Hand-over after the visit: palm-sized ducted quadcopter with gesture control

The customer is a consumer brand that sells gadgets and has them made under contract. They want a small indoor quadcopter with ducted fans. It flies from their own 2.4 GHz hand controller, or by itself, moving away from a hand that it senses by infrared. Buyers are 14 and over, mostly beginners, so it will hit walls and floors.

What they need:
- 200,000 a year.
- At most 105 mm square and 35 mm high, to sit in a palm and in their gift box.
- At most 35 g ready to fly.
- Label rating 3.7 V and 8.2 W in hover, with six minutes of hover on a charge.
- Their USB charging lead already exists. It charges one lithium cell through a two-pin BT2.0 connector.
- Senses a hand 10 to 30 cm away, from the front, the tail, either side and below.
- Radio range of 20 m indoors.
- Blades guarded all round their rims.
- Survives a fall of 1 m onto a hard floor.
- One press on the craft stops the rotors, even if its software has hung.
- A rotor caught in hair or a curtain must not burn anything out.
- The user changes the cell without tools. Their repair bench changes whatever wears without soldering.
- The pilot can tell front from tail in flight.
- The top is metallic blue with a polished look, since that is what shows in the shop.

It stays indoors, so rain and sealing don't matter.

On our side: we have a moulding hall, toolroom, press shop, machine shop and assembly lines. Our regular suppliers cover castings, rubber and foam, sheet and wire work, painting and plating, electronics, motors and cells.

---

**Air, amps and grams**

The label rating fixes the cell before anything else. 8.2 W at 3.7 V is 2.2 A, and 2.2 A for 0.1 h is 220 mAh. A 601828 pouch of 28 x 18 x 6 mm has that capacity, but only if it is run flat. I count on five sixths, and that is five minutes. So I take the pouch 7.5 mm thick, which makes 220 x 7.5/6 = 275 mAh. Five sixths of it are 229 mAh, and 229 mAh / 2.2 A is 6.2 minutes. It is 31.5 mm long with its protection board and weighs 7.3 g. At 30C it gives 8.2 A.

A first mass budget gives 26 g. With this cell, and the blade thickness and the plugs that I settle on below, I expect nearer 31.5 g, so I size the thrust for that.

Four ducts in a square leave a cross-shaped gap, and the body goes there. Lips of 42 mm on a 53 mm pitch leave 11 mm between them for the body's arms, and 53 + 42 = 95 mm overall. I could go to the full 105 mm with 47 mm lips and a throat of about 37 instead of 32. Ideal hover power falls with throat diameter, so that saves some 14 %. But the struts that hold each motor would span 14.6 mm instead of 12.1, which is 20 % more bending in a fall, and falls are where this craft is weakest. I stay at 95.

The propeller is 31 mm across with four blades. I estimate 0.12 N each at 30,000 rpm. At 31,000 rpm that makes 4 x 0.12 x (31/30)² = 0.51 N, or 52 g, which is 1.65 times 31.5 g. Hover then needs about 24,100 rpm.

A 6 x 15 mm coreless brushed motor, 59,000 rpm free and 1.4 mN m stalled, gives 1.4 x (1 - 31/59) = 0.66 mN m at 31,000 rpm. The propeller takes 0.65 there, so I can press it straight on the 0.8 mm shaft without gears. Brushless motors would last longer, but each needs a bridge of six transistors where a brushed motor needs one, and the board has to fit into the cross between the ducts. I accept brushes that wear and make the motors easy to change.

Full throttle takes 4 x 1.2 A plus the electronics, about 4.9 A, inside the cell's 8.2 A.

**One frame for ducts, motors and feet**

Separate ducts bolted to a body would need at least eight screws of about 0.1 g, and four joints that all have to keep the rotors level. I mould ducts, struts, motor holders and the central tray as one piece in black PP, which is lighter than ABS and bends further before it cracks. At 200,000 a year a two-plate mould without slides is the tool to aim for, so the deep walls have draft and the openings shut off in the line of pull. Ducts and tray have 0.75 mm walls.

Each duct flares from 32 to 42 mm. The blade tips run in the start of the flare, at least 0.7 mm from the wall. Three struts hold each motor. Two are plain, 1 mm thick and 2.4 deep. The inner one is a double rib 3.2 wide, and the motor's leads lie between its cheeks. The cheeks run on beyond the duct to the tray, and all struts rise into the duct's wall in a haunch.

The motor drops in from above onto a ledge 3.9 mm off the floor. The holder ends below in a U-shaped loop, which is the craft's foot and keeps the floor off the motor's end cap. The bore needs 0.75° of draft, so although it is 5.9 mm at the ledge it has opened to the can's 6.0 only 3.8 mm higher. Four ribs bring it back to 5.9 just above the holder's windows, for about 2 mm of height. I hold that size to ±0.04, so a can of 6.00 mm is 0.06 to 0.14 mm oversize. The grip has to resist 0.13 N of thrust and, at stall, 1.4 mN m / 3 mm = 0.47 N round the can. An upside-down fall pulls harder, and that load has to be worked out.

The propellers are PP too, from one mould per hand. Blades are 0.7 mm thick in the middle, which I trust our presses to fill, and taper to thin edges. Thinner blades would be lighter. The bore is 0.75 ±0.03 on the 0.8 shaft, over 4 mm. Natural PP at the front and black at the tail should show the pilot which way the craft points.

**Where the cell fits**

I first try the cell above the board, under the canopy. A centred bay of 32.1 x 18.6 mm has its corners 20.1 mm from the rotor axes, and the lips have a radius of 21, so it collides. Below the ducts only the 16 mm throat radius matters, and there it fits. The bay therefore hangs under the tray in a belly cover of black ABS, 0.9 mm thick, with 0.8 mm of height for swelling and ten 1 mm slots for air.

The cell slides out toward the tail past a latch moulded into the bay's right wall. A screwed door would need a tool. The arm is 18.3 mm long to its hook. A lug stops it on the duct after about 6.4°, when the hook has moved 2.0 mm against its height of 1.7. Taken as a plain 1.3 mm cantilever, it is strained by 1.5 x 1.3 x 2.0 / 18.3² = 1.2 %, which ABS takes, but that leaves out the notch at the slit's end.

The same belly cover forms a keel at the nose, which holds the downward emitter and a 29 mm wire aerial, away from the canopy's metallic paint.

The canopy is ABS, because it moulds with a polish and takes metallic paint well. Its crown at 29.8 mm stands above the propeller hubs at 27.3, so in a flat upside-down fall the canopy lands first. Four 1.4 x 10 screws from below clamp belly cover, frame and canopy together, and none shows on top.

**Seeing a hand, and stopping**

Each arm's end carries an infrared emitter in a black sleeve, and a fifth looks down through a tube in the keel. One receiver per beam would mean five. Instead the emitters fire one at a time, and a receiver set at 45° between two beams serves both. Two of those and one looking down are enough. Rims in the tray and a wall in the keel shut off the emitters' own light.

The cross-shaped 0.8 mm FR4 board carries all of it, with a barometer under foam and four low-side transistors. Shunts measure each motor's current, and more than 1.8 A for 0.2 s shuts all four off. While the button is down the controller is held in reset and pull-downs cut the motors, whatever the software does.

**Leads, assembly and service**

Motor leads end in flat 3 A plugs that go in from below through windows in the tray. The cell's leads end in the BT2.0 plug that the charging lead takes, and its socket hangs beside the bay.

Motors go into the frame first, then the finished board with its two screws. The frame is then lowered upside down onto the upturned canopy, so that the button stays in its seat, and the motor plugs, belly cover and four screws follow. Propellers, cell and power plug come last. To change a motor, the bench takes out the cell, takes off the propeller and belly cover, pulls the motor's plug and pushes the can out. The board stays in.

**Against the brief**

- Volume: moulding and die cutting suit it, but the moulds' cavities have to be worked out, not least for 400,000 propellers of each hand a year.
- Size: met, 95 x 95 x 29.8 mm; soft feet of 5 mm would make it 34.8 high, and whether the last 0.2 mm covers the tolerances has to be worked out.
- Mass: to be weighed. I expect about 31.5 g as drawn, which leaves 3.5 g for soft feet and stronger roots.
- 3.7 V: met. 8.2 W in hover: to be tested. At 35 g it would be about 8.2 x (35/31.5)^1.5 = 9.6 W, a miss, so weight must come off; 37 mm throats alone would still leave 8.3 W.
- Six minutes: to be tested. At the rated 2.2 A the sum gives 6.2 minutes with a sixth of the charge left in the cell, but feet and roots will add weight and current. At 35 g, 2.6 A would leave 5.3 minutes, a miss with the same cure.
- Charging connector: met.
- Hand sensing and 20 m of radio: to be tested.
- Rim guard: met; the walls, 18.7 to 25 mm up, cover the tips at about 21 to 23. The ducts are open above and below, so a finger can still reach a blade from there, and the manual warns of it: keep fingers out of the ducts, and before touching a propeller press the button, wait until all four rotors stand still and pull the power plug. That hazard stays open: blade strikes must be measured, and grilles added if they injure.
- Fall of 1 m: missed. I estimate 3.7 MPa at the inner strut's root per newton on a foot. PP yields near 30 MPa, so four feet carry about 32 N. The fall's 0.31 J would need at least 9.7 mm of give, which the frame doesn't have. Soft feet can use 5 of the 5.2 mm of height that are left, and the struts' roots must be strengthened for the rest, at some cost in grams and air.
- Stop button and jammed rotor: the circuit provides for both; to be tested.
- Cell without tools: the latch opens by hand, but its life isn't shown. It is worked hard at the end of its slit, so the strain there must be worked out, and it needs a cycle test. Worn parts without solder: met. Motors unplug; switch and power socket change with the board.
- Front from tail: to be tested, since at eye level the ducts hide all but the propellers' hubs. If those don't show it, the tail needs a visible lamp.
- Blue top: met.

One more trade-off: the bay's mouth reaches about 0.6 mm into one rear jet, and the latch's tab about 0.9 mm into the other.

The model below doesn't have the soft feet and stronger roots yet, and they hold up its release. Next I have to:

1. Size feet and roots together.
2. Measure the hover current at the new weight. Above 8.2 W / 3.7 V = 2.22 A the label's rating is missed and weight must come off; above 229 mAh / 0.1 h = 2.29 A the six minutes are missed too.
3. Drop samples with their cell from 1 m, onto feet, edges and top.

design.py (build123d, millimetres) builds the pieces and their assembly, and ends with product, the parts list, where each made piece names the folder of its shop programs. Its other words: bodies: what moves as one, the first standing still; joins: how the copies of a body hold; joints: a tree, each at 0 in the pose drawn; after: joints that move first; holds_by: the pair that keeps a setting, or hand, or load; flexible: thin and springy; stops: copies that meet at the end of a range; followers: pushed along until they touch; cables: drawn only; order: each copy with the way it comes from, and how far; show: about six seconds of the product at work; comes_out: pulls right out; limbs: a latch, tab or flap that bends as part of its piece; yearly: how many are made in a year; spec: the ratings, loads, sizes and flows of such a product; drives: what moves each axis; balances: it walks, flies, swims or balances; tolerances: datums, sizes and fits that matter, by piece. Part 1 of 2:

FILE: design.py
"""Palm-sized ducted quadcopter with infrared gesture control. The tail (button, black propellers) lies toward +x."""

from functools import cache
from math import acos, atan2, cos, degrees, hypot, radians, sin, tan

from build123d import *


# Layout
ROTOR = 26.5  # each rotor axis from the middle, in x and in y
CORNERS = [(-1, -1), (-1, 1), (1, 1), (1, -1)]  # front left, front right, rear right, rear left
CLOCKWISE = [True, False, True, False]
BLADE_ANGLES = [25, 4, 11, 59]
ARM_X, ARM_Y = 31.5, 25.5  # the ends of the body's four arms
ARM_ENDS = [(0, ARM_X), (90, ARM_Y), (180, ARM_X), (270, ARM_Y)]  # heading, distance
SEAM_Z = 21.8  # the canopy's rim, and the axes of the outward emitters
DRAFT = 1
FINE_DRAFT = 0.75
LEAD_IN = 0.3
PP_WALL = 0.75
ABS_WALL = 0.9
INSIDE_R = 0.4  # the mouldings' inside corners

# Ducts and struts
THROAT_D, LIP_D, DUCT_WALL = 32, 42, 0.75
DUCT_EDGE_Z, BELL_Z, BELL_R, BELL_ANGLE = 18.7, 19.9, 4.6, 62
TAB_W, TAB_FLANK, TAB_R = 7.6, 22, 1
BEAM_TAB_W, BEAM_TAB_FLANK = 4.6, 54  # the tab at the inner strut
STRUT_ANGLES = [150, 270]  # of the front left rotor
STRUT_T, STRUT_Z, STRUT_TOP_Z = 1, 15.5, 17.9
GUSSET_R = 8.6
HAUNCH_L, HAUNCH_H = 2.5, 1.2  # each strut rises into the duct's wall
BEAM_ANGLE, BEAM_W, BEAM_TOP_Z, CHANNEL_W = 30, 3.2, 18.5, 1.5  # the inner strut, which carries the leads
BRIDGE_R = 9.8
ROOT_R, ROOT_W, ROOT_T = 20.8, 4.6, 1.2  # where the inner strut's two ribs have risen to the tray's underside, their width there and their thickness
CLIP_R, CLIP_L, CLIP_GAP = 8, 2, 0.5

# Motor holders
HOLDER_D, HOLDER_TOP_Z, HOLDER_BORE = 7.7, 19.4, 5.9
GRIP_W, GRIP_L, GRIP_ANGLES = 1.2, 2.4, [10, 80, 190, 260]  # ribs in the drafted bore
GRIP_BAND = [-0.04, 0.04]  # limits on that bore with its ribs, whose grip alone holds the can against its thrust
SEAT_Z, FOOT_BORE, FOOT_W, FOOT_DRAFT = 3.9, 5.1, 3.3, 1.5
WINDOW_Z, WINDOW_TOP_Z, WINDOW_R = 9.5, 11.3, 1  # the windows' lintels slope up from the legs

# Tray: its radii are taken from the rotor axes
TRAY_R, TROUGH_R, TROUGH_BEVEL = 21.1, 22, 1.5
BELLY_Z, END_RIB_Z = 17.6, 20.2
FLOOR_Z = BELLY_Z + PP_WALL
NOTCH_D = 5
BODY_SCREWS = [(6 * sx, 15 * sy) for sx, sy in CORNERS]
BOARD_SCREWS = [(-3.1, 12), (-3.1, -12)]
BOARD_RESTS = [(15, 0), (21, 0)]
SCREW_D, SCREW_PILOT, SCREW_CLEAR, BOSS_D = 1.4, 1.1, 1.7, 3
BODY_SCREW_L, BOARD_SCREW_L = 10, 4
PILLAR_D, PAD_D, REST_D = 3.3, 4.2, 2.2
PLUG_WINDOW, WINDOW_PLAY = (7.4, 4.8), 0.25  # each motor plug goes in from below through one
NOSE_WELL, SIDE_WELL, WELL_R = (-18.3, -11.9, -5.4, 5), (-3.8, 3.8, -18.4, -10.3), 23.6  # inside the rims that shut the emitters' light off from the receivers

# Canopy
FLANK_R, CANOPY_DRAFT, CANOPY_WALL = 21.3, 1.5, 1
CROWN_X, CROWN_Z, CROWN_ALONG, CROWN_ACROSS = 4, 29.8, 150, 88
END_BEVEL, BEVEL_BLEND, CANOPY_EDGE = 0.9, 1.2, 0.5
KEY_W, KEY_H, KEY_PLAY = 1.2, 2, 0.3
SLOT_W, SLOT_EDGE = 1, 0.25
SLOTS = [  # those of the right half, and the middle one
    [(-24.5, 2.7), (-9.3, 2.7), (-7.9, 4.1), (-1.3, 4.1), (1.5, 1.3)],
    [(-7.6, 12.4), (2.3, 12.4), (6.3, 8.4), (11.6, 8.4)],
    [(-4.2, 19.6), (4.2, 19.6)],
    [(13.8, 1.4), (17.3, 4.9)],
    [(4, 0), (11.1, 0)],
]

# Button and its switch
BUTTON_X, BUTTON_D, BUTTON_PLAY, BUTTON_PROUD = 20.8, 6, 0.15, 0.15
BUTTON_SEAT_Z, BUTTON_SEAT_D, BUTTON_FLANGE_D, BUTTON_FLAT, STEM_D = 27.2, 8, 7.6, 3.3, 2
BUTTON_LIFT = 0.3  # free play under the seat, so that no stack of tolerances holds the switch down
SWITCH, SWITCH_H, PLUNGER_D, SWITCH_TRAVEL = (3.2, 4.2, 1.7), 2.5, 2, 0.25

# Propellers: heights from the hub's underside
PROP_D, PROP_Z = 31, 19.9
HUB_D, HUB_H, DOME_H, HUB_VENT = 7.1, 7.4, 2.5, 0.55
HUB_WALL, HUB_BOSS_D, HUB_BORE = 0.8, 2.3, 0.75
HUB_BAND = [-0.03, 0.03]  # limits on that bore, so that every propeller is tight on its shaft
BLADE_COUNT, CAMBER, BLADE_ROOT_R, TIP_R = 4, 0.06, 0.3, 1
BLADE_T = 0.7
NOSE_R, NOSE_L, TRAIL_R, TRAIL_L = 0.2, 0.8, 0.12, 1.3  # half the thickness of each edge, and how far its taper runs
BLADE_ROWS = [  # station, offset and height of the leading edge and of the trailing edge
    (2, 2.3, 4.9, -1.7, 0.8),
    (4.8, 2.9, 5.1, -2.1, 0.7),
    (7.6, 2.9, 4.9, -2.3, 0.8),
    (10.4, 2.4, 4.1, -2.5, 1),
    (13.2, 1.8, 3.4, -2.6, 1.2),
    (16, 1.3, 3, -2.6, 1.5),
]

# Coreless motor 6 x 15: heights from the can's front face
MOTOR_D, MOTOR_L, SHAFT_D, SHAFT_OUT, NOSE_D, NOSE_H = 6, 15, 0.8, 5, 2.2, 0.5
MOTOR_Z = SEAT_Z + MOTOR_L
CAP_KEY_W, CAP_KEY_H = 0.9, 0.4  # the end cap's key, in a notch of the can's rim
CAN_T, CAP_T, TUBE_D, TUBE_L, BUSH_D, BUSH_L = 0.25, 0.4, 1.8, 11.2, 1.3, 1.5
MAGNET_D, MAGNET_L, WINDING_D, WINDING_BORE, WINDING_L = 4.3, 9.8, 5.2, 4.6, 11.6
WINDING_Z, COMMUTATOR_D, COMMUTATOR_L, BRUSH_T, BRUSH_H = -12.4, 1.5, 1.7, 0.1, 0.6
MOTOR_RPM, MOTOR_NM, MOTOR_STALL_NM = 31000, 0.00065, 0.0014  # at 3.7 V with its propeller, and stalled

# Board and what is soldered to it
BOARD_Z, BOARD_T, BOARD_R, BOARD_X, BOARD_Y = 19.4, 0.8, 23.2, 25, 19
BOARD_TOP_Z = BOARD_Z + BOARD_T
BOARD_NOTCH_D, TAIL = 3.8, 0.5  # leads and pins are clipped to TAIL after soldering
LED_D, LED_L, LED_FLANGE_D, LED_FLANGE_T, LEAD_PITCH, LEAD_W, LEAD_HOLE = 3, 4.2, 3.8, 1, 2.54, 0.5, 0.9  # T-1 package, with square leads
LED_BEND = 1.7  # from the flange to the leads' bend
SHIELD_D, SHIELD_L, SHIELD_BORE = 4.8, 5.2, 3.1
COLLAR_D, COLLAR_PLAY = 5.6, 0.15
COLLAR_BEVEL = 0.4  # on the collar's front, which lies under the canopy's bevel at the nose
DOWN_X, DOWN_Z, DOWN_PIN_X = -23.3, 13.9, -21.6  # the downward emitter
RECEIVER, LENS_D = (2.8, 5, 7), 4  # Vishay Minicast package
NOSE_RECEIVER = ((-15, 1.7, 9.9), 135)  # place and heading: under the keel, with the nose's and the right beam 45 degrees to either side
TAIL_RECEIVER = ((0.3, -13.3, 13), -45)  # beside the bay, likewise between the tail's and the left beam
DOWN_RECEIVER, DOWN_RECEIVER_AT = (3.95, 3.95, 0.8), (-14.2, -3.1)  # Vishay Belobog package
MOTOR_SOCKET, MOTOR_PLUG, MOTOR_SOCKET_R, MOTOR_PITCH, MOTOR_MATED = (4.5, 4.2, 1.4), (3.9, 3.2, 1.2), 25.9, 1.2, 1.55  # Molex Pico-EZmate
POWER_SOCKET, POWER_AT, POWER_PITCH, POWER_PIN, POWER_HOLE, POWER_MATED = (5.9, 4.5, 6), (0, 16.2), 2, 1, 1.2, 11  # BT2.0
SOCKET_WALL, SOCKET_FEET, PLUG_GRIP, PIN_OFFSET = 0.45, 0.8, 0.02, 0.5  # the row of pins lies off the socket's middle
AERIAL_AT, AERIAL_D, AERIAL_HOLE = (-20, 2.4), 0.5, 0.5
BAROMETER_AT, FOAM, FOAM_WINDOW, FOAM_R, FOAM_COLLAR_T, FOAM_PAD_T = (1.8, 10.2), 5.8, 2.8, 0.5, 2, 1  # open-cell foam round and over the barometer
MOTOR_WIRE, CELL_WIRE = 0.6, 1  # 28 AWG and 24 AWG
WIRE_BEND = 1.9  # radius of the motor leads' bends

# Cell and belly cover
CELL, CELL_BOARD_L, CELL_X, CELL_SWELL, CELL_PLAY = (28, 18, 7.5), 3.5, 4, 0.8, 0.3  # the 751828 pouch, with its protection board behind it
PULL_TAB, PULL_TAB_Y, PULL_TAB_DROOP = (8, 6, 0.2), -5, 45  # the end of the cell's tape
CELL_Z, CELL_END_X = BELLY_Z - CELL_SWELL - CELL[2], CELL_X + CELL[0] / 2 + CELL_BOARD_L
BAY_FRONT, BAY_REAR = CELL_X - CELL[0] / 2 - CELL_PLAY, CELL_END_X + CELL_PLAY
BAY_HALF = CELL[1] / 2 + CELL_PLAY
MOUTH_L, MOUTH_FLARE, MOUTH_SLOPE = 2, 1, 5  # the funnel that leads the cell in
KEEL_X, KEEL_W, KEEL_Z, KEEL_EDGE = -30.3, 12, 12, 0.4
EYE_D, EYE_Z = 4.9, 9.5  # the downward emitter's tube
TOWER_D, TOWER_BORE, WEB_T = 4.8, 2.9, 1.1  # the screw towers
TOWER_ZS = [KEEL_Z, 15.5, 15.5, 15.5]  # three are short, for fingers at the power plug and for the receiver's view
LATCH_ROOT_X, LATCH_ROOT_T, LATCH_END_T, LATCH_SLIT, LATCH_BLEND = 3.5, 1.8, 1.3, 2.2, 6  # a tapered arm in the bay's right wall
LATCH_TAPER, SLIT_END_X = 3.5, 0  # the arm thins close behind its root, and the slit runs on past the root, so that the arm bends and not the floor
SLIT_PAD, SLIT_PAD_RAMP = (9, 4.4, 0.9), 2.5  # under the floor round the slit's end
HOOK_H, HOOK_L, HOOK_CREST, THUMB_Z = 1.7, 4.5, 0.6, 5.3
LUG_X, LUG_L, LUG_FLAT, LUG_SLOPE = 17.7, 1.5, 1.2, 36  # the lug whose flat stops the open latch on the duct's wall
VENT, VENT_X, VENT_COUNT, VENT_PITCH = (1, 11), 4, 10, 2.5
TONGUE_W, TONGUE_X = 2.4, -0.5  # two tongues locate the belly cover in the frame

UP = (Align.CENTER, Align.CENTER, Align.MIN)
DOWN = (Align.CENTER, Align.CENTER, Align.MAX)
Z = Vector(0, 0, 1)


def lean(height, angle=DRAFT):
    """How far a drafted wall moves over a height."""
    return height * tan(radians(angle))


def polar(radius, angle):
    return Vector(radius * cos(radians(angle)), radius * sin(radians(angle)))


def rotor_axes():
    return GridLocations(2 * ROTOR, 2 * ROTOR, 2, 2)


def turned(*points):
    """A solid of revolution about z, from its half section (radius, height)."""
    with BuildPart() as solid:
        with BuildSketch(Plane.XZ):
            Polygon(*points, align=None)
        revolve(axis=Axis.Z)
    return solid.part


def peg(d, z0, z1, draft=DRAFT):
    """A round peg, d across at z0, that narrows toward z1."""
    return turned((0, z0), (d / 2, z0), (d / 2 - lean(abs(z1 - z0), draft), z1), (0, z1))


def prism(plane, points, half):
    """A polygon drawn on a plane and extruded to both sides."""
    with BuildPart() as solid:
        with BuildSketch(plane):
            Polygon(*points, align=None)
        extrude(amount=half, both=True)
    return solid.part


def block(x0, x1, y0, y1, z0, z1, draft=0):
    """A block of the given plan at z0 that narrows toward z1."""
    with BuildPart() as solid:
        with BuildSketch(Plane.XY.offset(z0)):
            with Locations(((x0 + x1) / 2, (y0 + y1) / 2)):
                Rectangle(x1 - x0, y1 - y0)
        extrude(amount=z1 - z0, taper=draft)
    return solid.part


def rounded_room(room, mouth_z):
    """A room to be cut from a moulding, with every edge rounded but those of its mouth."""
    with BuildPart() as rounded:
        add(room)
        fillet([edge for edge in rounded.edges() if abs(edge.center().Z - mouth_z) > INSIDE_R], INSIDE_R)
    return rounded.part


def four_ways(front_left):
    """The front left rotor's feature, and its mirror images at the other three."""
    placed = front_left.moved(Location((-ROTOR, -ROTOR, 0)))
    pair = [placed, placed.mirror(Plane.XZ)]
    return pair + [one.mirror(Plane.YZ) for one in pair]


def cross(outline, flank):
    """A block less the same solid of revolution round each rotor axis: the body's four-armed plan."""
    with BuildPart() as solid:
        add(outline)
        with rotor_axes():
            add(turned((0, flank[0][1]), *flank, (0, flank[-1][1])), mode=Mode.SUBTRACT)
    return solid.part


# ---------------------------------------------------------------- frame

def bell_line(offset):
    """Points of the duct's section at an offset outward from the middle of its wall: tab's edge, start, middle and end of the bell, lip."""
    middle = THROAT_D / 2 + DUCT_WALL / 2
    start = Vector(middle + lean(BELL_Z - DUCT_EDGE_Z), BELL_Z)
    centre = start + polar(BELL_R, -DRAFT)
    arc = [centre - polar(BELL_R - offset, -angle) for angle in (DRAFT, BELL_ANGLE / 2, BELL_ANGLE)]
    flare = (LIP_D / 2 - DUCT_WALL / 2 - (centre - polar(BELL_R, -BELL_ANGLE)).X) / sin(radians(BELL_ANGLE))
    edge = Vector(arc[0].X - lean(arc[0].Y - STRUT_Z), STRUT_Z)
    return [edge, *arc, arc[2] + polar(flare, 90 - BELL_ANGLE)]


LIP_Z = bell_line(0)[-1].Y  # the lip's widest line


@cache
def duct_room():
    """All that lies inside the middle of a duct's wall."""
    edge, *arc, lip = bell_line(0)
    with BuildPart() as room:
        with BuildSketch(Plane.XZ):
            with BuildLine():
                ThreePointArc(*arc)
                Polyline(arc[2], lip, (lip.X, lip.Y + 1), (0, lip.Y + 1), (0, edge.Y), edge, arc[0])
            make_face()
        revolve(axis=Axis.Z)
    return room.part


def tab(width, flank):
    """The outline of a skirt tab, drawn through the duct's wall at +x."""
    top, beyond = width / 2 + lean(DUCT_EDGE_Z - STRUT_Z, flank), THROAT_D / 4
    half = [(width / 2, STRUT_Z), (top, DUCT_EDGE_Z), (beyond, DUCT_EDGE_Z), (beyond, BELL_Z)]
    with BuildPart() as solid:
        with BuildSketch(Plane.YZ.offset(THROAT_D / 3)) as outline:
            Polygon(*half, *[(-y, z) for y, z in reversed(half)], align=None)
            fillet(outline.vertices().sort_by(Axis.X)[2:-2], TAB_R)
        extrude(amount=THROAT_D / 4)
    return solid.part


def duct():
    """A flared ring with a skirt tab at each strut."""
    inner, outer = bell_line(-DUCT_WALL / 2), bell_line(DUCT_WALL / 2)
    with BuildPart() as kept:
        with Locations((0, 0, DUCT_EDGE_Z)):
            Cylinder(LIP_D, LIP_D, align=UP)
        add(tab(BEAM_TAB_W, BEAM_TAB_FLANK), rotation=(0, 0, BEAM_ANGLE))
        for angle in STRUT_ANGLES:
            add(tab(TAB_W, TAB_FLANK), rotation=(0, 0, angle))
    with BuildPart() as ring:
        with BuildSketch(Plane.XZ):
            with BuildLine():
                for edge, *arc, lip in (inner, outer):
                    Line(edge, arc[0])
                    ThreePointArc(*arc)
                    Line(arc[2], lip)
                ThreePointArc(inner[-1], (LIP_D / 2, LIP_Z), outer[-1])
                Line(inner[0], outer[0])
            make_face()
        revolve(axis=Axis.Z)
        add(kept.part, mode=Mode.INTERSECT)
    return ring.part


def strut(thickness, top):
    """A spoke along +x with a gusset at the holder and a haunch at the duct. It is thickest at the mould's parting."""
    root, end = HOLDER_BORE / 2, THROAT_D / 2 + DUCT_WALL / 3
    side = [(root, top), (root, WINDOW_Z + 0.2), (HOLDER_D / 2, WINDOW_Z + 0.2), (GUSSET_R, STRUT_Z), (end, STRUT_Z), (end, top + HAUNCH_H), (end - HAUNCH_L, top)]
    half = [(thickness / 2 - lean(abs(z - STRUT_Z), FINE_DRAFT), z) for z in (WINDOW_Z, STRUT_Z, BELL_Z)]
    with BuildPart() as spoke:
        add(prism(Plane.XZ, side, thickness))
        add(prism(Plane.YZ, half + [(-y, z) for y, z in reversed(half)], LIP_D), mode=Mode.INTERSECT)
    return spoke.part


@cache
def channel_below():
    """The lead channel of the inner strut, along +x, where it is open downward: under the gusset, and from the bridge on through the duct's tab."""
    half = CHANNEL_W / 2
    flared = half + lean(STRUT_Z - WINDOW_Z, FINE_DRAFT)
    with BuildPart() as channel:
        add(prism(Plane.YZ.offset(THROAT_D / 2), [(-flared, WINDOW_Z), (flared, WINDOW_Z), (half, STRUT_Z), (-half, STRUT_Z)], THROAT_D / 2))
        add(block(BRIDGE_R, THROAT_D, -half, half, STRUT_Z, BEAM_TOP_Z - DUCT_WALL))
    return channel.part


def holder_radius(z):
    return HOLDER_D / 2 - lean(abs(z - STRUT_Z), DRAFT if z > STRUT_Z else FINE_DRAFT)


def capsule(radius, z, points):
    """A solid of revolution with a half ball below z, and the given half section above."""
    with BuildPart() as solid:
        with BuildSketch(Plane.XZ):
            with BuildLine():
                RadiusArc((radius, z), (0, z - radius), radius)
                Polyline((radius, z), *points, (0, points[-1][1]), (0, z - radius))
            make_face()
        revolve(axis=Axis.Z)
    return solid.part


@cache
def holder_windows():
    """The two cuts that leave a holder's U-shaped foot, square to the diagonal."""
    corner = (FOOT_W / 2 + lean(WINDOW_Z, FOOT_DRAFT), WINDOW_Z)
    with BuildPart() as cut:
        with BuildSketch(Plane.XZ) as outline:
            Polygon((FOOT_W / 2 - lean(1, FOOT_DRAFT), -1), (HOLDER_D, -1), (HOLDER_D, WINDOW_TOP_Z), (HOLDER_D / 2 + LEAD_IN, WINDOW_TOP_Z), corner, align=None)
            fillet(outline.vertices().sort_by_distance(corner)[0], WINDOW_R)
        extrude(amount=HOLDER_D, both=True)
    return [cut.part.rotate(Axis.Z, angle) for angle in (45, 225)]


@cache
def holder_bore():
    """The motor's seat with its ledge and the hollow of the foot. The bore has draft; its lower end and four crush ribs press on the 6 mm can."""
    r, ball_z, top = HOLDER_BORE / 2, SEAT_Z - LEAD_IN, HOLDER_TOP_Z + 1
    mouth, land, ramp = r + lean(top - SEAT_Z, FINE_DRAFT), WINDOW_Z + GRIP_L, HOLDER_TOP_Z - 1
    with BuildPart() as ribs:
        for angle in GRIP_ANGLES:
            add(block(0, HOLDER_D, -GRIP_W / 2, GRIP_W / 2, WINDOW_Z, HOLDER_TOP_Z, DRAFT), rotation=(0, 0, angle))
        add(turned((0, SEAT_Z), (r, SEAT_Z), (r, land), (r + lean(ramp - land, FINE_DRAFT), ramp), (r + LEAD_IN, HOLDER_TOP_Z), (0, HOLDER_TOP_Z)), mode=Mode.SUBTRACT)
    with BuildPart() as bore:
        add(capsule(FOOT_BORE / 2, ball_z, [(FOOT_BORE / 2, SEAT_Z), (r, SEAT_Z), (mouth, top)]))
        add(ribs.part, mode=Mode.SUBTRACT)
    return bore.part


@cache
def rotor_pod():
    """The front left duct with its struts and motor holder, about its own axis."""
    ball = holder_radius(HOLDER_D / 2)
    half = CHANNEL_W / 2
    with BuildPart() as beam:
        add(strut(BEAM_W, BEAM_TOP_Z))
        add(block(0, BRIDGE_R, -half, half, STRUT_Z, HOLDER_TOP_Z), mode=Mode.SUBTRACT)
        add(block(CLIP_R - CLIP_L / 2, CLIP_R + CLIP_L / 2, -half, half - CLIP_GAP, STRUT_Z, STRUT_Z + DUCT_WALL))  # the leads are pushed in past this clip
    with BuildPart() as pod:
        add(duct())
        add(beam.part, rotation=(0, 0, BEAM_ANGLE))
        add(channel_below(), rotation=(0, 0, BEAM_ANGLE), mode=Mode.SUBTRACT)
        for angle in STRUT_ANGLES:
            add(strut(STRUT_T, STRUT_TOP_Z), rotation=(0, 0, angle))
        add(capsule(ball, ball, [(holder_radius(z), z) for z in (STRUT_Z, HOLDER_TOP_Z)]))
        add(holder_bore(), mode=Mode.SUBTRACT)
        add(holder_windows(), mode=Mode.SUBTRACT)
    return pod.part


def emitter_planes(inset=0):
    """A plane on each arm's end, its z along the emitter's axis, outward, and its y up."""
    return [Plane(polar(end - inset, heading) + Vector(0, 0, SEAM_Z), x_dir=polar(1, heading + 90), z_dir=polar(1, heading)) for heading, end in ARM_ENDS]


@cache
def shield_notches():
    with BuildPart() as notches:
        with Locations(*[plane.location for plane in emitter_planes(CANOPY_WALL / 2)]):
            Cylinder(NOTCH_D / 2, 2 * CANOPY_WALL)
    return notches.part


def canopy_key(play=0):
    """A lug on the canopy's seat at the rear right; with play, its notch in the rim. Turned end for end, the canopy stands on the lug."""
    with BuildPart() as key:
        with Locations(Location((ROTOR, ROTOR), 225)):
            add(block(TRAY_R - LEAD_IN, TROUGH_R + PP_WALL / 2 + play, -KEY_W / 2 - play, KEY_W / 2 + play, SEAM_Z, SEAM_Z + KEY_H + play, 3))
    return key.part


@cache
def canopy_room():
    """The well between the four lips in which the canopy stands."""
    return cross(block(-ARM_X - 1, ARM_X + 1, -ARM_Y - 1, ARM_Y + 1, SEAM_Z, LIP_Z + 1), [(TRAY_R + lean(LIP_Z - SEAM_Z, FINE_DRAFT), SEAM_Z), (TRAY_R - lean(1, FINE_DRAFT), LIP_Z + 1)])


@cache
def trough_room():
    """The inside of the tray, below the canopy's seat."""
    x, y, r = ARM_X - PP_WALL, ARM_Y - PP_WALL, TROUGH_R + PP_WALL
    knee = TROUGH_BEVEL - PP_WALL * (1 - tan(radians(22.5)))
    flank = [(r + knee, FLOOR_Z), (r, FLOOR_Z + knee), (r - lean(SEAM_Z - FLOOR_Z - knee), SEAM_Z)]
    return rounded_room(cross(block(-x, x, -y, y, SEAM_Z, FLOOR_Z, DRAFT), flank), SEAM_Z)


def plug_window():
    """The opening under the front left motor's socket, about the rotor's axis. It runs out through the tray's bevel for the leads."""
    (length, width), start = PLUG_WINDOW, TROUGH_R - 2 * WINDOW_PLAY
    with BuildPart() as window:
        add(block(start, start + length, -width / 2, width / 2, BELLY_Z - 1, BOARD_Z - 0.1, DRAFT), rotation=(0, 0, 45))
    return window.part


def receiver_place(at, heading):
    return Location(at, (0, 0, heading))


def well(plan, z0, z1, wall=0):
    """The room round a receiver, inside the board's edge; with a wall, the outside of its rim."""
    x0, x1, y0, y1 = plan
    return cross(block(x0 - wall, x1 + wall, y0 - wall, y1 + wall, z0, z1), [(WELL_R - wall, z0), (WELL_R - wall, z1)])


def floor_openings():
    """Windows for the parts that hang under the board, and slots for the belly cover's tongues."""
    play, (px, py), (ax, ay), z = WINDOW_PLAY, POWER_AT, AERIAL_AT, (BELLY_Z - 1, FLOOR_Z + 0.5)
    eye, wire, (thick, width, _) = LED_FLANGE_D / 2 + play, AERIAL_D + play, RECEIVER
    with BuildPart() as side:
        with BuildSketch(Plane.XY.offset(z[0])):
            with Locations(receiver_place(TAIL_RECEIVER[0][:2], TAIL_RECEIVER[1])):
                RectangleRounded(thick + 2 * play, width + 2 * play, LEAD_IN + play)
                Rectangle(LEAD_W + 2 * play, 2 * LEAD_PITCH + LEAD_W + 2 * play)  # the receiver's row of leads is wider than its body
                with Locations((thick / 2, 0)):
                    Circle(LENS_D / 2 + play)
        extrude(amount=z[1] - z[0])
    tongue = block(-(ABS_WALL + LEAD_IN) / 2, (ABS_WALL + LEAD_IN) / 2, -(TONGUE_W + LEAD_IN) / 2, (TONGUE_W + LEAD_IN) / 2, *z)
    return [
        block(DOWN_X - eye, DOWN_PIN_X + LEAD_W, -eye, eye, *z),
        block(DOWN_PIN_X, ax + wire, ay - 2 * wire, ay + wire, *z),
        well(NOSE_WELL, z[0], BOARD_Z + 1),
        side.part,
        block(px - POWER_SOCKET[0] / 2 - play, px + POWER_SOCKET[0] / 2 + play, py - POWER_SOCKET[1] / 2 - play, py + POWER_SOCKET[1] / 2 + play, *z),
        *[tongue.moved(place) for place in TONGUES],
    ]


def root_ribs():
    """The inner strut's two cheeks, carried on beyond the duct's wall from their full depth up to the bell, and on to the screw pillar."""
    start, end, top = THROAT_D / 2 - 1, TROUGH_R + TROUGH_BEVEL, LIP_Z - PP_WALL / 4
    side = [(start, STRUT_Z), (THROAT_D / 2 + DUCT_WALL, STRUT_Z), (ROOT_R, BELLY_Z), (end, BELLY_Z), (end, top), (start, top)]
    with BuildPart() as ribs:
        with BuildSketch(Plane.XY.offset(STRUT_Z)):
            Polygon((start, CHANNEL_W / 2), (THROAT_D / 2 + DUCT_WALL, CHANNEL_W / 2), (ROOT_R, ROOT_W / 2 - ROOT_T), (end, ROOT_W / 2 - ROOT_T), (end, ROOT_W / 2), (ROOT_R, ROOT_W / 2), (start, BEAM_W / 2 - LEAD_IN), align=None)
            mirror(about=Plane.XZ)
        extrude(amount=top - STRUT_Z, taper=-FINE_DRAFT)
        add(prism(Plane.XZ, side, ROOT_W), mode=Mode.INTERSECT)
    return ribs.part.rotate(Axis.Z, BEAM_ANGLE)


def screw_holes():
    """Pilots for the board's screws, and clearance holes for the body's."""
    tip, r = BOARD_TOP_Z - BOARD_SCREW_L - 0.6, SCREW_PILOT / 2
    pilot = turned((0, tip), (r, tip), (r, BOARD_Z - LEAD_IN), (SCREW_D / 2, BOARD_Z), (0, BOARD_Z))
    clear = peg(SCREW_CLEAR, BELLY_Z, SEAM_Z, -DRAFT)
    return [pilot.moved(Location(at)) for at in BOARD_SCREWS] + [clear.moved(Location(at)) for at in BODY_SCREWS]


def tray():
    """The four-armed trough that hangs from the inner lips and carries board, canopy and belly cover."""
    under, wall = SEAM_Z - PP_WALL, TRAY_R - DUCT_WALL
    grow = lean(LIP_Z - SEAM_Z)
    outline = block(-ARM_X - grow, ARM_X + grow, -ARM_Y - grow, ARM_Y + grow, LIP_Z, BELLY_Z, DRAFT)
    flank = [(TROUGH_R + TROUGH_BEVEL, BELLY_Z), (TROUGH_R, BELLY_Z + TROUGH_BEVEL), (TROUGH_R, under), (wall + lean(LIP_Z - under, FINE_DRAFT), under), (wall, LIP_Z)]
    with BuildPart() as side_rim:
        add(well(SIDE_WELL, FLOOR_Z, BOARD_Z, PP_WALL))
        add(block(*SIDE_WELL, FLOOR_Z, BOARD_Z), mode=Mode.SUBTRACT)
    with BuildPart() as shell:
        add(cross(outline, flank))
        for heading, end in ARM_ENDS:  # each end wall runs on to the two ducts beside it
            add(block(end + grow - PP_WALL - 2 * grow, end + grow, -ROTOR / 2, ROTOR / 2, LIP_Z, END_RIB_Z, DRAFT), rotation=(0, 0, heading))
        add(four_ways(root_ribs()))
        with Locations(*BODY_SCREWS):
            add(peg(PAD_D, under, BELLY_Z))
        with Locations(*BOARD_SCREWS):
            add(peg(BOSS_D, BELLY_Z, BOARD_Z - BOARD_SCREW_L - PP_WALL / 2))
        with rotor_axes():
            add(duct_room(), mode=Mode.SUBTRACT)
        add(canopy_room(), mode=Mode.SUBTRACT)
        add(trough_room(), mode=Mode.SUBTRACT)
        add(canopy_key())
        with Locations(*BODY_SCREWS):
            add(peg(PILLAR_D, FLOOR_Z, SEAM_Z))
        add(well(NOSE_WELL, BELLY_Z, BOARD_Z, PP_WALL))  # the board lies on both rims and closes the wells
        add(side_rim.part)
        with Locations(*BOARD_SCREWS):
            add(peg(BOSS_D, FLOOR_Z, BOARD_Z))
        with Locations(*BOARD_RESTS):
            add(peg(REST_D, FLOOR_Z, BOARD_Z))
        add(screw_holes(), mode=Mode.SUBTRACT)
        add(shield_notches(), mode=Mode.SUBTRACT)
        add(four_ways(plug_window()), mode=Mode.SUBTRACT)
        add(floor_openings(), mode=Mode.SUBTRACT)
    return shell.part


@cache
def make_frame():
    with BuildPart() as frame:
        add(tray())
        add(four_ways(rotor_pod()))
    return frame.part


# ---------------------------------------------------------------- canopy and button

def crown_z(x, y):
    """Height of the canopy's top."""
    across = CROWN_ACROSS - (CROWN_ACROSS ** 2 - y ** 2) ** 0.5
    return CROWN_Z - CROWN_ALONG + ((CROWN_ALONG - across) ** 2 - (x - CROWN_X) ** 2) ** 0.5


def crown(inset):
    """All that lies under the canopy's doubly curved top, lowered by inset."""
    pivot = Axis((CROWN_X, 0, CROWN_Z - CROWN_ALONG), (0, 1, 0))
    centre, sweep = Vector(0, CROWN_Z - CROWN_ACROSS), 20
    arc = [centre + polar(CROWN_ACROSS - inset, 90 + angle) for angle in (-sweep, 0, sweep)]
    with BuildPart() as dome:
        with BuildSketch(Plane.YZ.offset(CROWN_X)):
            with BuildLine():
                ThreePointArc(*arc)
                Polyline(arc[2], (arc[2].X, 0), (arc[0].X, 0), arc[0])
            make_face()
        revolve(axis=pivot, revolution_arc=2 * sweep)
    return dome.part.rotate(pivot, -sweep)


@cache
def canopy_body(inset=0):
    """The canopy as a solid, with bevelled arm ends. With an inset it is the room inside."""
    low = SEAM_Z - bool(inset)
    x, y = ARM_X - inset + lean(SEAM_Z - low, CANOPY_DRAFT), ARM_Y - inset + lean(SEAM_Z - low, CANOPY_DRAFT)
    flank = [(FLANK_R + inset + lean(z - SEAM_Z, CANOPY_DRAFT), z) for z in (low, CROWN_Z + 1)]
    with BuildPart() as solid:
        add(cross(block(-x, x, -y, y, low, CROWN_Z + 1, CANOPY_DRAFT), flank))
        add(crown(inset), mode=Mode.INTERSECT)
        for heading, end in ARM_ENDS:
            knee = Vector(end, crown_z(*tuple(polar(end, heading))[:2]) - END_BEVEL) - polar(inset, 45)
            wedge = [knee + polar(3, -45), knee + polar(3, -45) + polar(3, 45), knee + polar(4, 135) + polar(3, 45), knee + polar(4, 135)]
            add(prism(Plane.XZ, wedge, ROTOR / 2), rotation=(0, 0, heading), mode=Mode.SUBTRACT)
    return solid.part


def slot_outlines():
    with BuildSketch() as slots:
        for path in SLOTS:
            for (x0, y0), (x1, y1) in zip(path, path[1:]):
                with Locations(((x0 + x1) / 2, (y0 + y1) / 2)):
                    SlotCenterToCenter(hypot(x1 - x0, y1 - y0), SLOT_W, rotation=degrees(atan2(y1 - y0, x1 - x0)))
        mirror(about=Plane.XZ)
    return slots.sketch


@cache
def make_canopy():
    with BuildPart() as canopy:
        add(canopy_body())
        bevels = [face for face in canopy.faces().filter_by(GeomType.PLANE) if 0.5 < face.normal_at().Z < 0.9]
        fillet([edge for face in bevels for edge in face.edges().sort_by(SortBy.LENGTH)[-2:]], BEVEL_BLEND)
        flanks = canopy.faces().filter_by(GeomType.CONE)
        fillet([edge for face in flanks for edge in face.edges() if edge.center().Z > SEAM_Z + 0.1], CANOPY_EDGE)
        add(rounded_room(canopy_body(CANOPY_WALL), SEAM_Z - 1), mode=Mode.SUBTRACT)
        with BuildPart(mode=Mode.PRIVATE) as inside:  # screw bosses, the button's seat and the rib that keeps it from turning
            with Locations(*BODY_SCREWS):
                add(peg(BOSS_D, SEAM_Z, CROWN_Z, -FINE_DRAFT))
            with Locations((BUTTON_X, 0)):
                add(peg(BUTTON_SEAT_D, BUTTON_SEAT_Z, CROWN_Z, -DRAFT))
                add(block(BUTTON_FLAT + BUTTON_PLAY, BUTTON_FLAT + BUTTON_PLAY + ABS_WALL, -BUTTON_D / 2, BUTTON_D / 2, BUTTON_SEAT_Z - 2 * ABS_WALL, CROWN_Z))
            add(crown(CANOPY_WALL / 2), mode=Mode.INTERSECT)
        add(inside.part)
        for x, y in BODY_SCREWS:
            top = crown_z(x, y) - CANOPY_WALL
            with Locations((x, y)):
                add(turned((0, SEAM_Z), (SCREW_D / 2, SEAM_Z), (SCREW_PILOT / 2, SEAM_Z + LEAD_IN), (SCREW_PILOT / 2, top), (0, top)), mode=Mode.SUBTRACT)
        with Locations((BUTTON_X, 0, SEAM_Z)):
            Cylinder(BUTTON_D / 2 + BUTTON_PLAY, CROWN_Z, align=UP, mode=Mode.SUBTRACT)
        with BuildSketch(Plane.XY.offset(SEAM_Z)):
            add(slot_outlines())
        extrude(amount=CROWN_Z, mode=Mode.SUBTRACT)
        crown_face = max(canopy.faces(), key=lambda face: face.area)
        fillet([edge for opening in crown_face.inner_wires() for edge in opening.edges()], SLOT_EDGE)
        add(shield_notches(), mode=Mode.SUBTRACT)
        add(canopy_key(KEY_PLAY), mode=Mode.SUBTRACT)
    return canopy.part


BUTTON_Z = BOARD_TOP_Z + SWITCH_H
BUTTON_FLANGE_Z = BUTTON_SEAT_Z - BUTTON_LIFT - ABS_WALL - BUTTON_Z  # its underside, above the stem's tip
BUTTON_TOP = crown_z(BUTTON_X, 0) + BUTTON_PROUD - BUTTON_Z
BUTTON_FACE = Plane((0, 0, BUTTON_TOP), z_dir=(BUTTON_X - CROWN_X, 0, CROWN_ALONG))


def button_hollow():
    with BuildPart() as hollow:
        add(peg(BUTTON_D - 2 * ABS_WALL, BUTTON_FLANGE_Z, BUTTON_TOP))
        split(bisect_by=BUTTON_FACE.offset(-ABS_WALL), keep=Keep.BOTTOM)
        add(peg(STEM_D, BUTTON_TOP - ABS_WALL / 2, 0), mode=Mode.SUBTRACT)
        fillet(hollow.faces().filter_by(GeomType.PLANE).sort_by(Axis.Z)[-1].edges(), INSIDE_R)
    return hollow.part


@cache
def make_button():
    """A hollow cap that follows the canopy's slope, with a flange and a stem. The origin is the stem's tip."""
    with BuildPart() as button:
        add(peg(BUTTON_D, BUTTON_FLANGE_Z, BUTTON_TOP + 1))
        split(bisect_by=BUTTON_FACE, keep=Keep.BOTTOM)
        fillet(button.faces().sort_by(Axis.Z)[-1].edges(), LEAD_IN)
        add(peg(BUTTON_FLANGE_D, BUTTON_FLANGE_Z, BUTTON_FLANGE_Z + ABS_WALL))
        split(bisect_by=Plane.YZ.offset(BUTTON_FLAT), keep=Keep.BOTTOM)
        add(peg(STEM_D, BUTTON_TOP - ABS_WALL / 2, 0))
        add(button_hollow(), mode=Mode.SUBTRACT)
    return button.part


@cache
def make_light_shield():
    """A black sleeve over an outward emitter. Its mouth lies on z = 0, and its collar stands behind the arm's end wall."""
    front, back = -CANOPY_WALL - COLLAR_PLAY, -CANOPY_WALL - COLLAR_PLAY - PP_WALL
    r, bore = SHIELD_D / 2, SHIELD_BORE / 2
    with BuildPart() as shield:
        with BuildSketch(Plane.XZ):
            Polygon((bore + lean(SHIELD_L), 0), (r, 0), (r, front), (COLLAR_D / 2, front - COLLAR_BEVEL), (COLLAR_D / 2, back), (r, back), (r - lean(SHIELD_L + back), -SHIELD_L),
                    (bore + LEAD_IN / 2, -SHIELD_L), (bore, -SHIELD_L + LEAD_IN), align=None)
        revolve(axis=Axis.Z)
    return shield.part


# ---------------------------------------------------------------- propellers

def camber_line(row, hand):
    """The middle of a blade's section, between the centres of its round leading and trailing edges. hand: 1 turns anticlockwise."""
    station, lead_y, lead_z, trail_y, trail_z = row
    lead, trail = Vector(station, hand * (lead_y - NOSE_R), lead_z), Vector(station, hand * (trail_y + TRAIL_R), trail_z)
    return Edge.make_three_point_arc(lead, (lead + trail) / 2 + Vector(hand, 0, 0).cross(lead - trail) * CAMBER, trail)


def aerofoil(row, hand):
    """A cambered section that narrows to a round nose and runs out to a thin trailing edge."""
    line = camber_line(row, hand)
    with BuildLine() as section:
        ends = []
        for side in (-1, 1):
            across = Vector(side * hand, 0, 0)
            back = ThreePointArc(*[line @ t + across.cross(line % t) * BLADE_T / 2 for t in (NOSE_L / line.length, 0.5, 1 - TRAIL_L / line.length)])
            ends.append([TangentArc(back @ t, line @ t + across.cross(line % t) * r, tangent=(back % t) * way) for t, r, way in ((0, NOSE_R, -1), (1, TRAIL_R, 1))])
        for upper, lower in zip(*ends):
            TangentArc(upper @ 1, lower @ 1, tangent=upper % 1)
    return Face(section.wire())


def blade(hand):
    (_, wide, *_), (_, lead, _, trail, *_) = BLADE_ROWS[1], BLADE_ROWS[-1]
    sides = [(0, hand * (trail - LEAD_IN / 2)), (PROP_D, hand * (trail - LEAD_IN / 2)), (PROP_D / 2 + 1, hand * (lead + LEAD_IN / 2)), (0, hand * 2 * wide)]
    with BuildPart() as vane:
        loft([aerofoil(row, hand) for row in BLADE_ROWS])
        with BuildSketch() as plan:  # the tip follows the duct, and its corners are round
            Polygon(*sides[::hand], align=None)
            Circle(PROP_D / 2, mode=Mode.INTERSECT)
            fillet(plan.vertices().sort_by_distance((PROP_D / 2, hand * lead))[0], TIP_R)
            fillet(plan.vertices().sort_by_distance((PROP_D / 2, hand * trail))[0], TIP_R)
        extrude(amount=HUB_H, mode=Mode.INTERSECT)
    return vane.part


SHAFT_GRIP = MOTOR_Z + SHAFT_OUT - PROP_Z


def hub(inset=0):
    """The domed hub as a solid. With an inset it is the room inside, which has draft."""
    r, shoulder = HUB_D / 2 - inset, HUB_H - DOME_H
    with BuildPart() as solid:
        with BuildSketch(Plane.XZ):
            with BuildLine():
                EllipticalCenterArc((0, shoulder), r, DOME_H - inset, start_angle=0, arc_size=90)
                Polyline((0, HUB_H - inset), (0, 0), (r + bool(inset) * lean(shoulder, FINE_DRAFT), 0), (r, shoulder))
            make_face()
        revolve(axis=Axis.Z)
    return solid.part


@cache
def hub_hollow():
    with BuildPart() as hollow:
        add(hub(HUB_WALL))
        add(peg(HUB_BOSS_D, 0, HUB_H, -FINE_DRAFT), mode=Mode.SUBTRACT)
        fillet(hollow.edges().sort_by(Axis.Z)[-1], INSIDE_R)
    return hollow.part


@cache
def propeller(hand):
    with BuildPart() as prop:
        add(hub())
        with PolarLocations(0, BLADE_COUNT):
            add(blade(hand))
        roots = [edge for edge in prop.edges().filter_by(GeomType.BSPLINE) if abs(hypot((edge @ 0.5).X, (edge @ 0.5).Y) - HUB_D / 2) < 0.02]
        fillet(roots, BLADE_ROOT_R)
        add(hub_hollow(), mode=Mode.SUBTRACT)
        r = HUB_BORE / 2  # a press fit on the motor's 0.8 mm shaft, whose end stops at the vent
        add(turned((0, 0), (r + LEAD_IN / 2, 0), (r, LEAD_IN), (r, SHAFT_GRIP), (HUB_VENT / 2, SHAFT_GRIP), (HUB_VENT / 2, HUB_H + 1), (0, HUB_H + 1)), mode=Mode.SUBTRACT)
    return prop.part


def make_clockwise_propeller():
    return propeller(-1)


def make_anticlockwise_propeller():
    return propeller(1)


# ---------------------------------------------------------------- belly cover

BAY_Z = CELL_Z - ABS_WALL
SCREW_SEAT_Z = BELLY_Z - ABS_WALL
BAY_SIDE = BAY_HALF + lean(BELLY_Z - CELL_Z)  # inside, at the rim
TONGUES = [Location((KEEL_X + ABS_WALL / 2, 0)), Location((TONGUE_X, BAY_SIDE + ABS_WALL / 2), 90)]
LATCH_TIP_X = BAY_REAR + HOOK_L
LATCH_PIVOT = Vector(LATCH_ROOT_X, BAY_SIDE + LATCH_ROOT_T / 2)
LUG_CORNER = Vector(LUG_X, BAY_SIDE + LATCH_END_T)


def latch_travel():
    """Degrees through which the latch opens before its lug meets the rear right duct."""
    lug, duct, wall = LUG_CORNER - LATCH_PIVOT, Vector(ROTOR, ROTOR) - LATCH_PIVOT, THROAT_D / 2 + DUCT_WALL
    return lug.get_angle(duct) - degrees(acos((lug.length ** 2 + duct.length ** 2 - wall ** 2) / (2 * lug.length * duct.length)))


LATCH_OPEN = round(latch_travel(), 1)


@cache
def latch_room():
    """The round-ended slit that frees the latch from the floor, and all that lies inboard of its hook and ramp."""
    face = BAY_HALF - lean(CELL_Z - THUMB_Z)
    edge, crest, clear = face - LATCH_SLIT, face - HOOK_H, face - HOOK_H - 2 * ABS_WALL
    ramp = Vector(HOOK_L - HOOK_CREST, HOOK_H + MOUTH_FLARE)
    beyond = Vector(BAY_REAR + HOOK_CREST, crest) + ramp * 1.2
    with BuildPart() as room:
        with BuildSketch(Plane.XY.offset(THUMB_Z)) as plan:
            Polygon((SLIT_END_X, face), (SLIT_END_X, edge), (BAY_REAR - HOOK_L, edge), (BAY_REAR - 1, clear), (beyond.X, clear), beyond,
                    (BAY_REAR + HOOK_CREST, crest), (BAY_REAR, crest), (BAY_REAR, face), align=None)
            fillet(plan.vertices().group_by(Axis.X)[0], 1)
        extrude(amount=BELLY_Z - THUMB_Z, taper=-DRAFT)
    return room.part

def latch():
    """The arm with its hook, before latch_room() shapes the inside. Its end hangs below the cell as a tab, which a thumb pushes outward, clear of the cell's way."""
    back, tip = BAY_SIDE + LATCH_END_T, BAY_SIDE + MOUTH_FLARE + ABS_WALL + 0.1
    start, inside = LATCH_ROOT_X - LATCH_BLEND, BAY_HALF - HOOK_H - ABS_WALL / 2
    below = [(start - 1, BAY_Z), (start - 1, 0), (BAY_REAR - HOOK_L / 2, 0), (BAY_REAR - HOOK_L / 2, THUMB_Z), (BAY_REAR - HOOK_L, BAY_Z)]
    with BuildPart() as arm:
        with BuildSketch(Plane.XY.offset(BELLY_Z)):
            Polygon((start, BAY_HALF - LEAD_IN), (BAY_REAR - LEAD_IN, BAY_HALF - LEAD_IN), (BAY_REAR - LEAD_IN, inside), (LATCH_TIP_X, inside), (LATCH_TIP_X, tip), (LATCH_TIP_X - HOOK_L / 3, back),
                    (LATCH_ROOT_X + LATCH_TAPER, back), (LATCH_ROOT_X, BAY_SIDE + LATCH_ROOT_T), (start, BAY_SIDE + ABS_WALL), align=None)
        extrude(amount=THUMB_Z - BELLY_Z, taper=DRAFT)
        add(prism(Plane.XZ, below, ROTOR), mode=Mode.SUBTRACT)
        with BuildSketch(Plane.XY.offset(BELLY_Z)):
            flat = LUG_CORNER + polar(LUG_FLAT, -LUG_SLOPE)
            Polygon((LUG_X - LUG_L, BAY_SIDE), (flat.X, BAY_SIDE), flat, LUG_CORNER, (LUG_X - LUG_L, back), align=None)
        extrude(amount=BELL_Z + LEAD_IN - BELLY_Z, taper=FINE_DRAFT)
    return arm.part


def slit_pad():
    """A pad with ramped ends, flush with the bay's right wall. It carries the floor's free edge, and the cell on it, in a hard landing."""
    (length, width, thick), side = SLIT_PAD, BAY_HALF + ABS_WALL
    front, rear, low = LATCH_ROOT_X - length, LATCH_ROOT_X, BAY_Z - thick
    outline = [(front, CELL_Z), (front, BAY_Z), (front + SLIT_PAD_RAMP, low), (rear - SLIT_PAD_RAMP, low), (rear, BAY_Z), (rear, CELL_Z)]
    with BuildPart() as pad:
        add(block(front - 1, rear + 1, side - width, side, CELL_Z, low, DRAFT))
        add(prism(Plane.XZ, outline, ROTOR), mode=Mode.INTERSECT)
    return pad.part


def mouth(wall=0):
    """The funnel at the bay's tail, which flares down and to the left; with a wall, its outside."""
    low, side, top, way = CELL_Z - wall, BAY_SIDE + wall, BELLY_Z + 2 * MOUTH_FLARE, Vector(MOUTH_L, -MOUTH_FLARE, -MOUTH_FLARE)
    with BuildPart() as funnel:
        with BuildSketch(Plane.YZ.offset(BAY_REAR)):
            Polygon((lean(BELLY_Z - low) - side, low), (BAY_HALF, low), (BAY_HALF, top), (lean(BELLY_Z - top) - side, top), align=None)
        extrude(amount=way.length, dir=way.normalized())
        split(bisect_by=Plane.XY.offset(BELLY_Z), keep=Keep.BOTTOM)
        split(bisect_by=Plane.XZ.offset(HOOK_H + ABS_WALL - BAY_HALF), keep=Keep.TOP)
    return funnel.part


@cache
def belly_rooms():
    """The cell's bay with its mouth and sloping left corner, and the keel's two rooms. A wall parts the downward emitter's from the receivers', which is open below."""
    half, wall_x, end = KEEL_W / 2 - ABS_WALL, NOSE_WELL[0], BAY_REAR + MOUTH_L
    with BuildPart() as bay:
        add(rounded_room(block(BAY_FRONT, end, -BAY_HALF, BAY_HALF, CELL_Z, BELLY_Z, -DRAFT), BELLY_Z))
        split(bisect_by=Plane.YZ.offset(BAY_REAR), keep=Keep.BOTTOM)
    corner = prism(Plane.XZ.offset(BAY_HALF), [(end - MOUTH_SLOPE, BELLY_Z), (end + 1, BELLY_Z - MOUTH_SLOPE - 1), (end + 1, BELLY_Z)], MOUTH_SLOPE)
    emitter_room = block(KEEL_X + ABS_WALL, wall_x - ABS_WALL, -half, half, BELLY_Z, KEEL_Z + ABS_WALL, DRAFT)
    receiver_room = block(wall_x, BAY_FRONT - ABS_WALL - lean(BELLY_Z - CELL_Z), -half, half, BELLY_Z, KEEL_Z, DRAFT)
    return [bay.part, mouth(), corner, latch_room(), rounded_room(emitter_room, BELLY_Z), receiver_room]


@cache
def eye_bore():
    r = SHIELD_BORE / 2
    top = r + lean(DOWN_Z - EYE_Z, FINE_DRAFT)
    return turned((0, EYE_Z), (r, EYE_Z), (top, DOWN_Z - LEAD_IN), (top + LEAD_IN / 2, DOWN_Z), (0, DOWN_Z)).moved(Location((DOWN_X, 0, 0)))


def tower_web(length, tower_z, wall_z):
    """A gusset along +x, which laps over the end of a screw tower at tower_z and runs down to wall_z on the bay's wall."""
    with BuildPart() as web:
        add(block(0, length, -WEB_T / 2, WEB_T / 2, BELLY_Z, wall_z, FINE_DRAFT))
        add(prism(Plane.XZ, [(-1, tower_z), (TOWER_BORE / 2, tower_z), (length - ABS_WALL, wall_z), (length - ABS_WALL, 0), (-1, 0)], WEB_T), mode=Mode.SUBTRACT)
    return web.part


@cache
def make_belly_cover():
    outside = ABS_WALL + lean(BELLY_Z - CELL_Z)
    with BuildPart() as keel:
        add(block(KEEL_X, BAY_FRONT, -KEEL_W / 2, KEEL_W / 2, BELLY_Z, KEEL_Z, DRAFT))
        fillet([edge for edge in keel.edges() if edge.center().Z < BELLY_Z - 0.1 and edge.center().X < BAY_FRONT - 1], KEEL_EDGE)
    with BuildPart() as belly:
        add(block(BAY_FRONT - outside, BAY_REAR + 1, -BAY_HALF - outside, BAY_HALF + outside, BELLY_Z, BAY_Z, DRAFT))
        fillet([edge for edge in belly.edges() if edge.center().Z < BELLY_Z - 0.1 and edge.center().X < BAY_REAR - 1], ABS_WALL)
        split(bisect_by=Plane.YZ.offset(BAY_REAR), keep=Keep.BOTTOM)
        add(mouth(ABS_WALL * hypot(MOUTH_L, MOUTH_FLARE) / MOUTH_L))
        add(latch())
        add(slit_pad())
        add(keel.part)
        for (sx, sy), (x, y), end in zip(CORNERS, BODY_SCREWS, TOWER_ZS):  # a screw tower and its web, which at the rear right meets the wall ahead of the latch
            web = Vector(LATCH_ROOT_X - LATCH_BLEND / 2 if sx + sy == 2 else x, sy * BAY_HALF) - Vector(x, y)
            with Locations((x, y)):
                add(tower_web(web.length, end, KEEL_Z), rotation=(0, 0, degrees(atan2(web.Y, web.X))))
                add(peg(TOWER_D, BELLY_Z, end, FINE_DRAFT))
                add(peg(TOWER_BORE, SCREW_SEAT_Z, end - 1, -FINE_DRAFT), mode=Mode.SUBTRACT)
                Cylinder(SCREW_CLEAR / 2, BELLY_Z, align=UP, mode=Mode.SUBTRACT)
        for room in belly_rooms():
            add(room, mode=Mode.SUBTRACT)
        with Locations((DOWN_X, 0)):
            add(peg(EYE_D, KEEL_Z, EYE_Z))
            add(peg(EYE_D, KEEL_Z + ABS_WALL, DOWN_Z))
        add(eye_bore(), mode=Mode.SUBTRACT)
        with BuildSketch(Plane.XY.offset(BAY_Z)):
            with Locations((VENT_X, 0)):
                with GridLocations(VENT_PITCH, 0, VENT_COUNT, 1):
                    SlotOverall(VENT[1], VENT[0], rotation=90)
        extrude(amount=ABS_WALL, mode=Mode.SUBTRACT)
        with Locations(*TONGUES):
            add(block(-ABS_WALL / 2, ABS_WALL / 2, -TONGUE_W / 2, TONGUE_W / 2, BELLY_Z, FLOOR_Z, 5))
    return belly.part


# ---------------------------------------------------------------- motor, bought as one unit

def tube(d, bore, z0, z1):
    return turned((bore / 2, z0), (d / 2, z0), (d / 2, z1), (bore / 2, z1))


def cap_key():
    with BuildPart() as key:
        add(tube(MOTOR_D, MOTOR_D - 2 * CAN_T, CAP_T - MOTOR_L, CAP_T + CAP_KEY_H - MOTOR_L))
        add(block(-CAP_KEY_W / 2, CAP_KEY_W / 2, -MOTOR_D, 0, -MOTOR_L, 0), mode=Mode.INTERSECT)
    return key.part


def make_motor_can():
    """The drawn steel shell with the central tube that carries magnet and bushes."""
    r, rim = MOTOR_D / 2, CAP_T - MOTOR_L
    with BuildPart() as can:
        with BuildSketch(Plane.XZ) as section:
            Polygon((r, rim), (r, 0), (NOSE_D / 2, 0), (NOSE_D / 2, NOSE_H), (BUSH_D / 2, NOSE_H), (BUSH_D / 2, -TUBE_L), (TUBE_D / 2, -TUBE_L),
                    (TUBE_D / 2, -CAN_T), (r - CAN_T, -CAN_T), (r - CAN_T, rim), align=None)
            fillet(section.vertices().sort_by_distance((r, 0))[0], 0.4)
        revolve(axis=Axis.Z)
        add(cap_key(), mode=Mode.SUBTRACT)
    return can.part


def make_motor_magnet():
    return tube(MAGNET_D, TUBE_D, -TUBE_L + 0.2, -TUBE_L + 0.2 + MAGNET_L)


def make_motor_bush():
    return tube(BUSH_D, SHAFT_D + 0.04, 0, BUSH_L)


BRUSH_Z = WINDING_Z - COMMUTATOR_L + LEAD_IN
CAP_BORE = MOTOR_D - 2 * CAN_T - 2 * CAP_T


def make_motor_end_cap():
    r, top = MOTOR_D / 2, BRUSH_Z + BRUSH_H + LEAD_IN
    floor = CAP_T + 0.2 - MOTOR_L  # the shaft's lower end runs on it
    with BuildPart() as cap:
        add(turned((0, -MOTOR_L), (r - 0.1, -MOTOR_L), (r - 0.1, CAP_T - MOTOR_L), (r - CAN_T, CAP_T - MOTOR_L), (r - CAN_T, top), (CAP_BORE / 2, top), (CAP_BORE / 2, floor), (0, floor)))
        add(cap_key())
    return cap.part


def make_motor_brush():
    """A springy strip from the end cap's wall to the commutator."""
    with BuildPart() as brush:
        add(block(-CAP_BORE, COMMUTATOR_D / 3, COMMUTATOR_D / 2, COMMUTATOR_D / 2 + BRUSH_T, BRUSH_Z, BRUSH_Z + BRUSH_H))
        Cylinder(CAP_BORE / 2, MOTOR_L, align=DOWN, mode=Mode.INTERSECT)
    return brush.part


def make_motor_shaft():
    with BuildPart() as shaft:
        with Locations((0, 0, SHAFT_OUT)):
            Cylinder(SHAFT_D / 2, SHAFT_OUT + MOTOR_L - CAP_T - 0.25, align=DOWN)
        chamfer(shaft.edges().filter_by(GeomType.CIRCLE), 0.1)
    return shaft.part


def make_motor_winding():
    return tube(WINDING_D, WINDING_BORE, WINDING_Z, WINDING_Z + WINDING_L)


def make_motor_commutator():
    """The disc that carries the winding on the shaft, with the segments below and a thrust collar above."""
    r, low, disc, collar = COMMUTATOR_D / 2, WINDING_Z - COMMUTATOR_L, WINDING_Z + 2 * CAP_T, -TUBE_L - 0.05
    return turned((SHAFT_D / 2, low), (r, low), (r, WINDING_Z), (WINDING_BORE / 2, WINDING_Z), (WINDING_BORE / 2, disc), (r, disc), (r, collar), (SHAFT_D / 2, collar))


# ---------------------------------------------------------------- board, optics, connectors and cell

DIAGONALS = [degrees(atan2(sy, sx)) for sx, sy in CORNERS]
MOTOR_SOCKETS = [Plane(polar(hypot(ROTOR, ROTOR) - MOTOR_SOCKET_R, way) + BOARD_Z * Z, x_dir=polar(1, way), z_dir=-Z).location for way in DIAGONALS]
POWER_PLACE = Plane((*POWER_AT, BOARD_Z - SOCKET_FEET), x_dir=(-1, 0, 0), z_dir=-Z).location
POWER_END_Z = BOARD_Z - SOCKET_FEET - POWER_MATED
EMITTER_INSET = SHIELD_L + LED_FLANGE_T + LED_BEND

POWER_PINS = [(POWER_PLACE * Location((side * POWER_PITCH / 2, -PIN_OFFSET, 0))).position for side in (-1, 1)]  # plus, minus
EMITTER_PINS = [[plane.from_local_coords((side * LEAD_PITCH / 2, 0, 0)) for side in (-1, 1)] for plane in emitter_planes(EMITTER_INSET)]
EMITTER_PINS.append([Vector(DOWN_PIN_X, side * LEAD_PITCH / 2) for side in (-1, 1)])
RECEIVER_PINS = [[Vector(at) + polar(k * LEAD_PITCH, heading + 90) for k in (1, 0, -1)] for at, heading in (NOSE_RECEIVER, TAIL_RECEIVER)]  # out, ground, supply


@cache
def board_outline():
    with BuildSketch() as outline:
        Rectangle(2 * BOARD_X, 2 * BOARD_Y)
        with rotor_axes():
            Circle(BOARD_R, mode=Mode.SUBTRACT)
        with Locations(*BODY_SCREWS):
            Circle(BOARD_NOTCH_D / 2, mode=Mode.SUBTRACT)
    return outline.sketch


def make_flight_board():
    holes = [(SCREW_CLEAR, BOARD_SCREWS), (LEAD_HOLE, [pin for row in EMITTER_PINS + RECEIVER_PINS for pin in row]), (AERIAL_HOLE, [AERIAL_AT]), (POWER_HOLE, POWER_PINS)]
    with BuildPart() as board:
        with BuildSketch():
            add(board_outline())
            for d, places in holes:
                with Locations(*[tuple(at)[:2] for at in places]):
                    Circle(d / 2, mode=Mode.SUBTRACT)
        extrude(amount=BOARD_T)
    return board.part


def formed_lead(*points):
    with BuildPart() as lead:
        with BuildLine() as path:
            FilletPolyline(*points, radius=LEAD_W)
        with BuildSketch(Plane(points[0], x_dir=(1, 0, 0), z_dir=Vector(points[1]) - Vector(points[0]))):
            Rectangle(LEAD_W, LEAD_W)
        sweep(path=path.line)
    return lead.part


def emitter(*path):
    """A T-1 infrared lamp that shines along +z from its flange's face on z = 0. path: the (y, z) of its formed leads."""
    with BuildPart() as lamp:
        Cylinder(LED_FLANGE_D / 2, LED_FLANGE_T, align=DOWN)
        add(capsule(LED_D / 2, LED_D / 2 - LED_L, [(LED_D / 2, 0)]), rotation=(180, 0, 0))
        for side in (-1, 1):
            add(formed_lead(*[(side * LEAD_PITCH / 2, y, z) for y, z in ((0, -LED_FLANGE_T), *path)]))
    return lamp.part


def make_side_emitter():
    bend = -LED_FLANGE_T - LED_BEND
    return emitter((0, bend), (BOARD_Z - TAIL - SEAM_Z, bend))
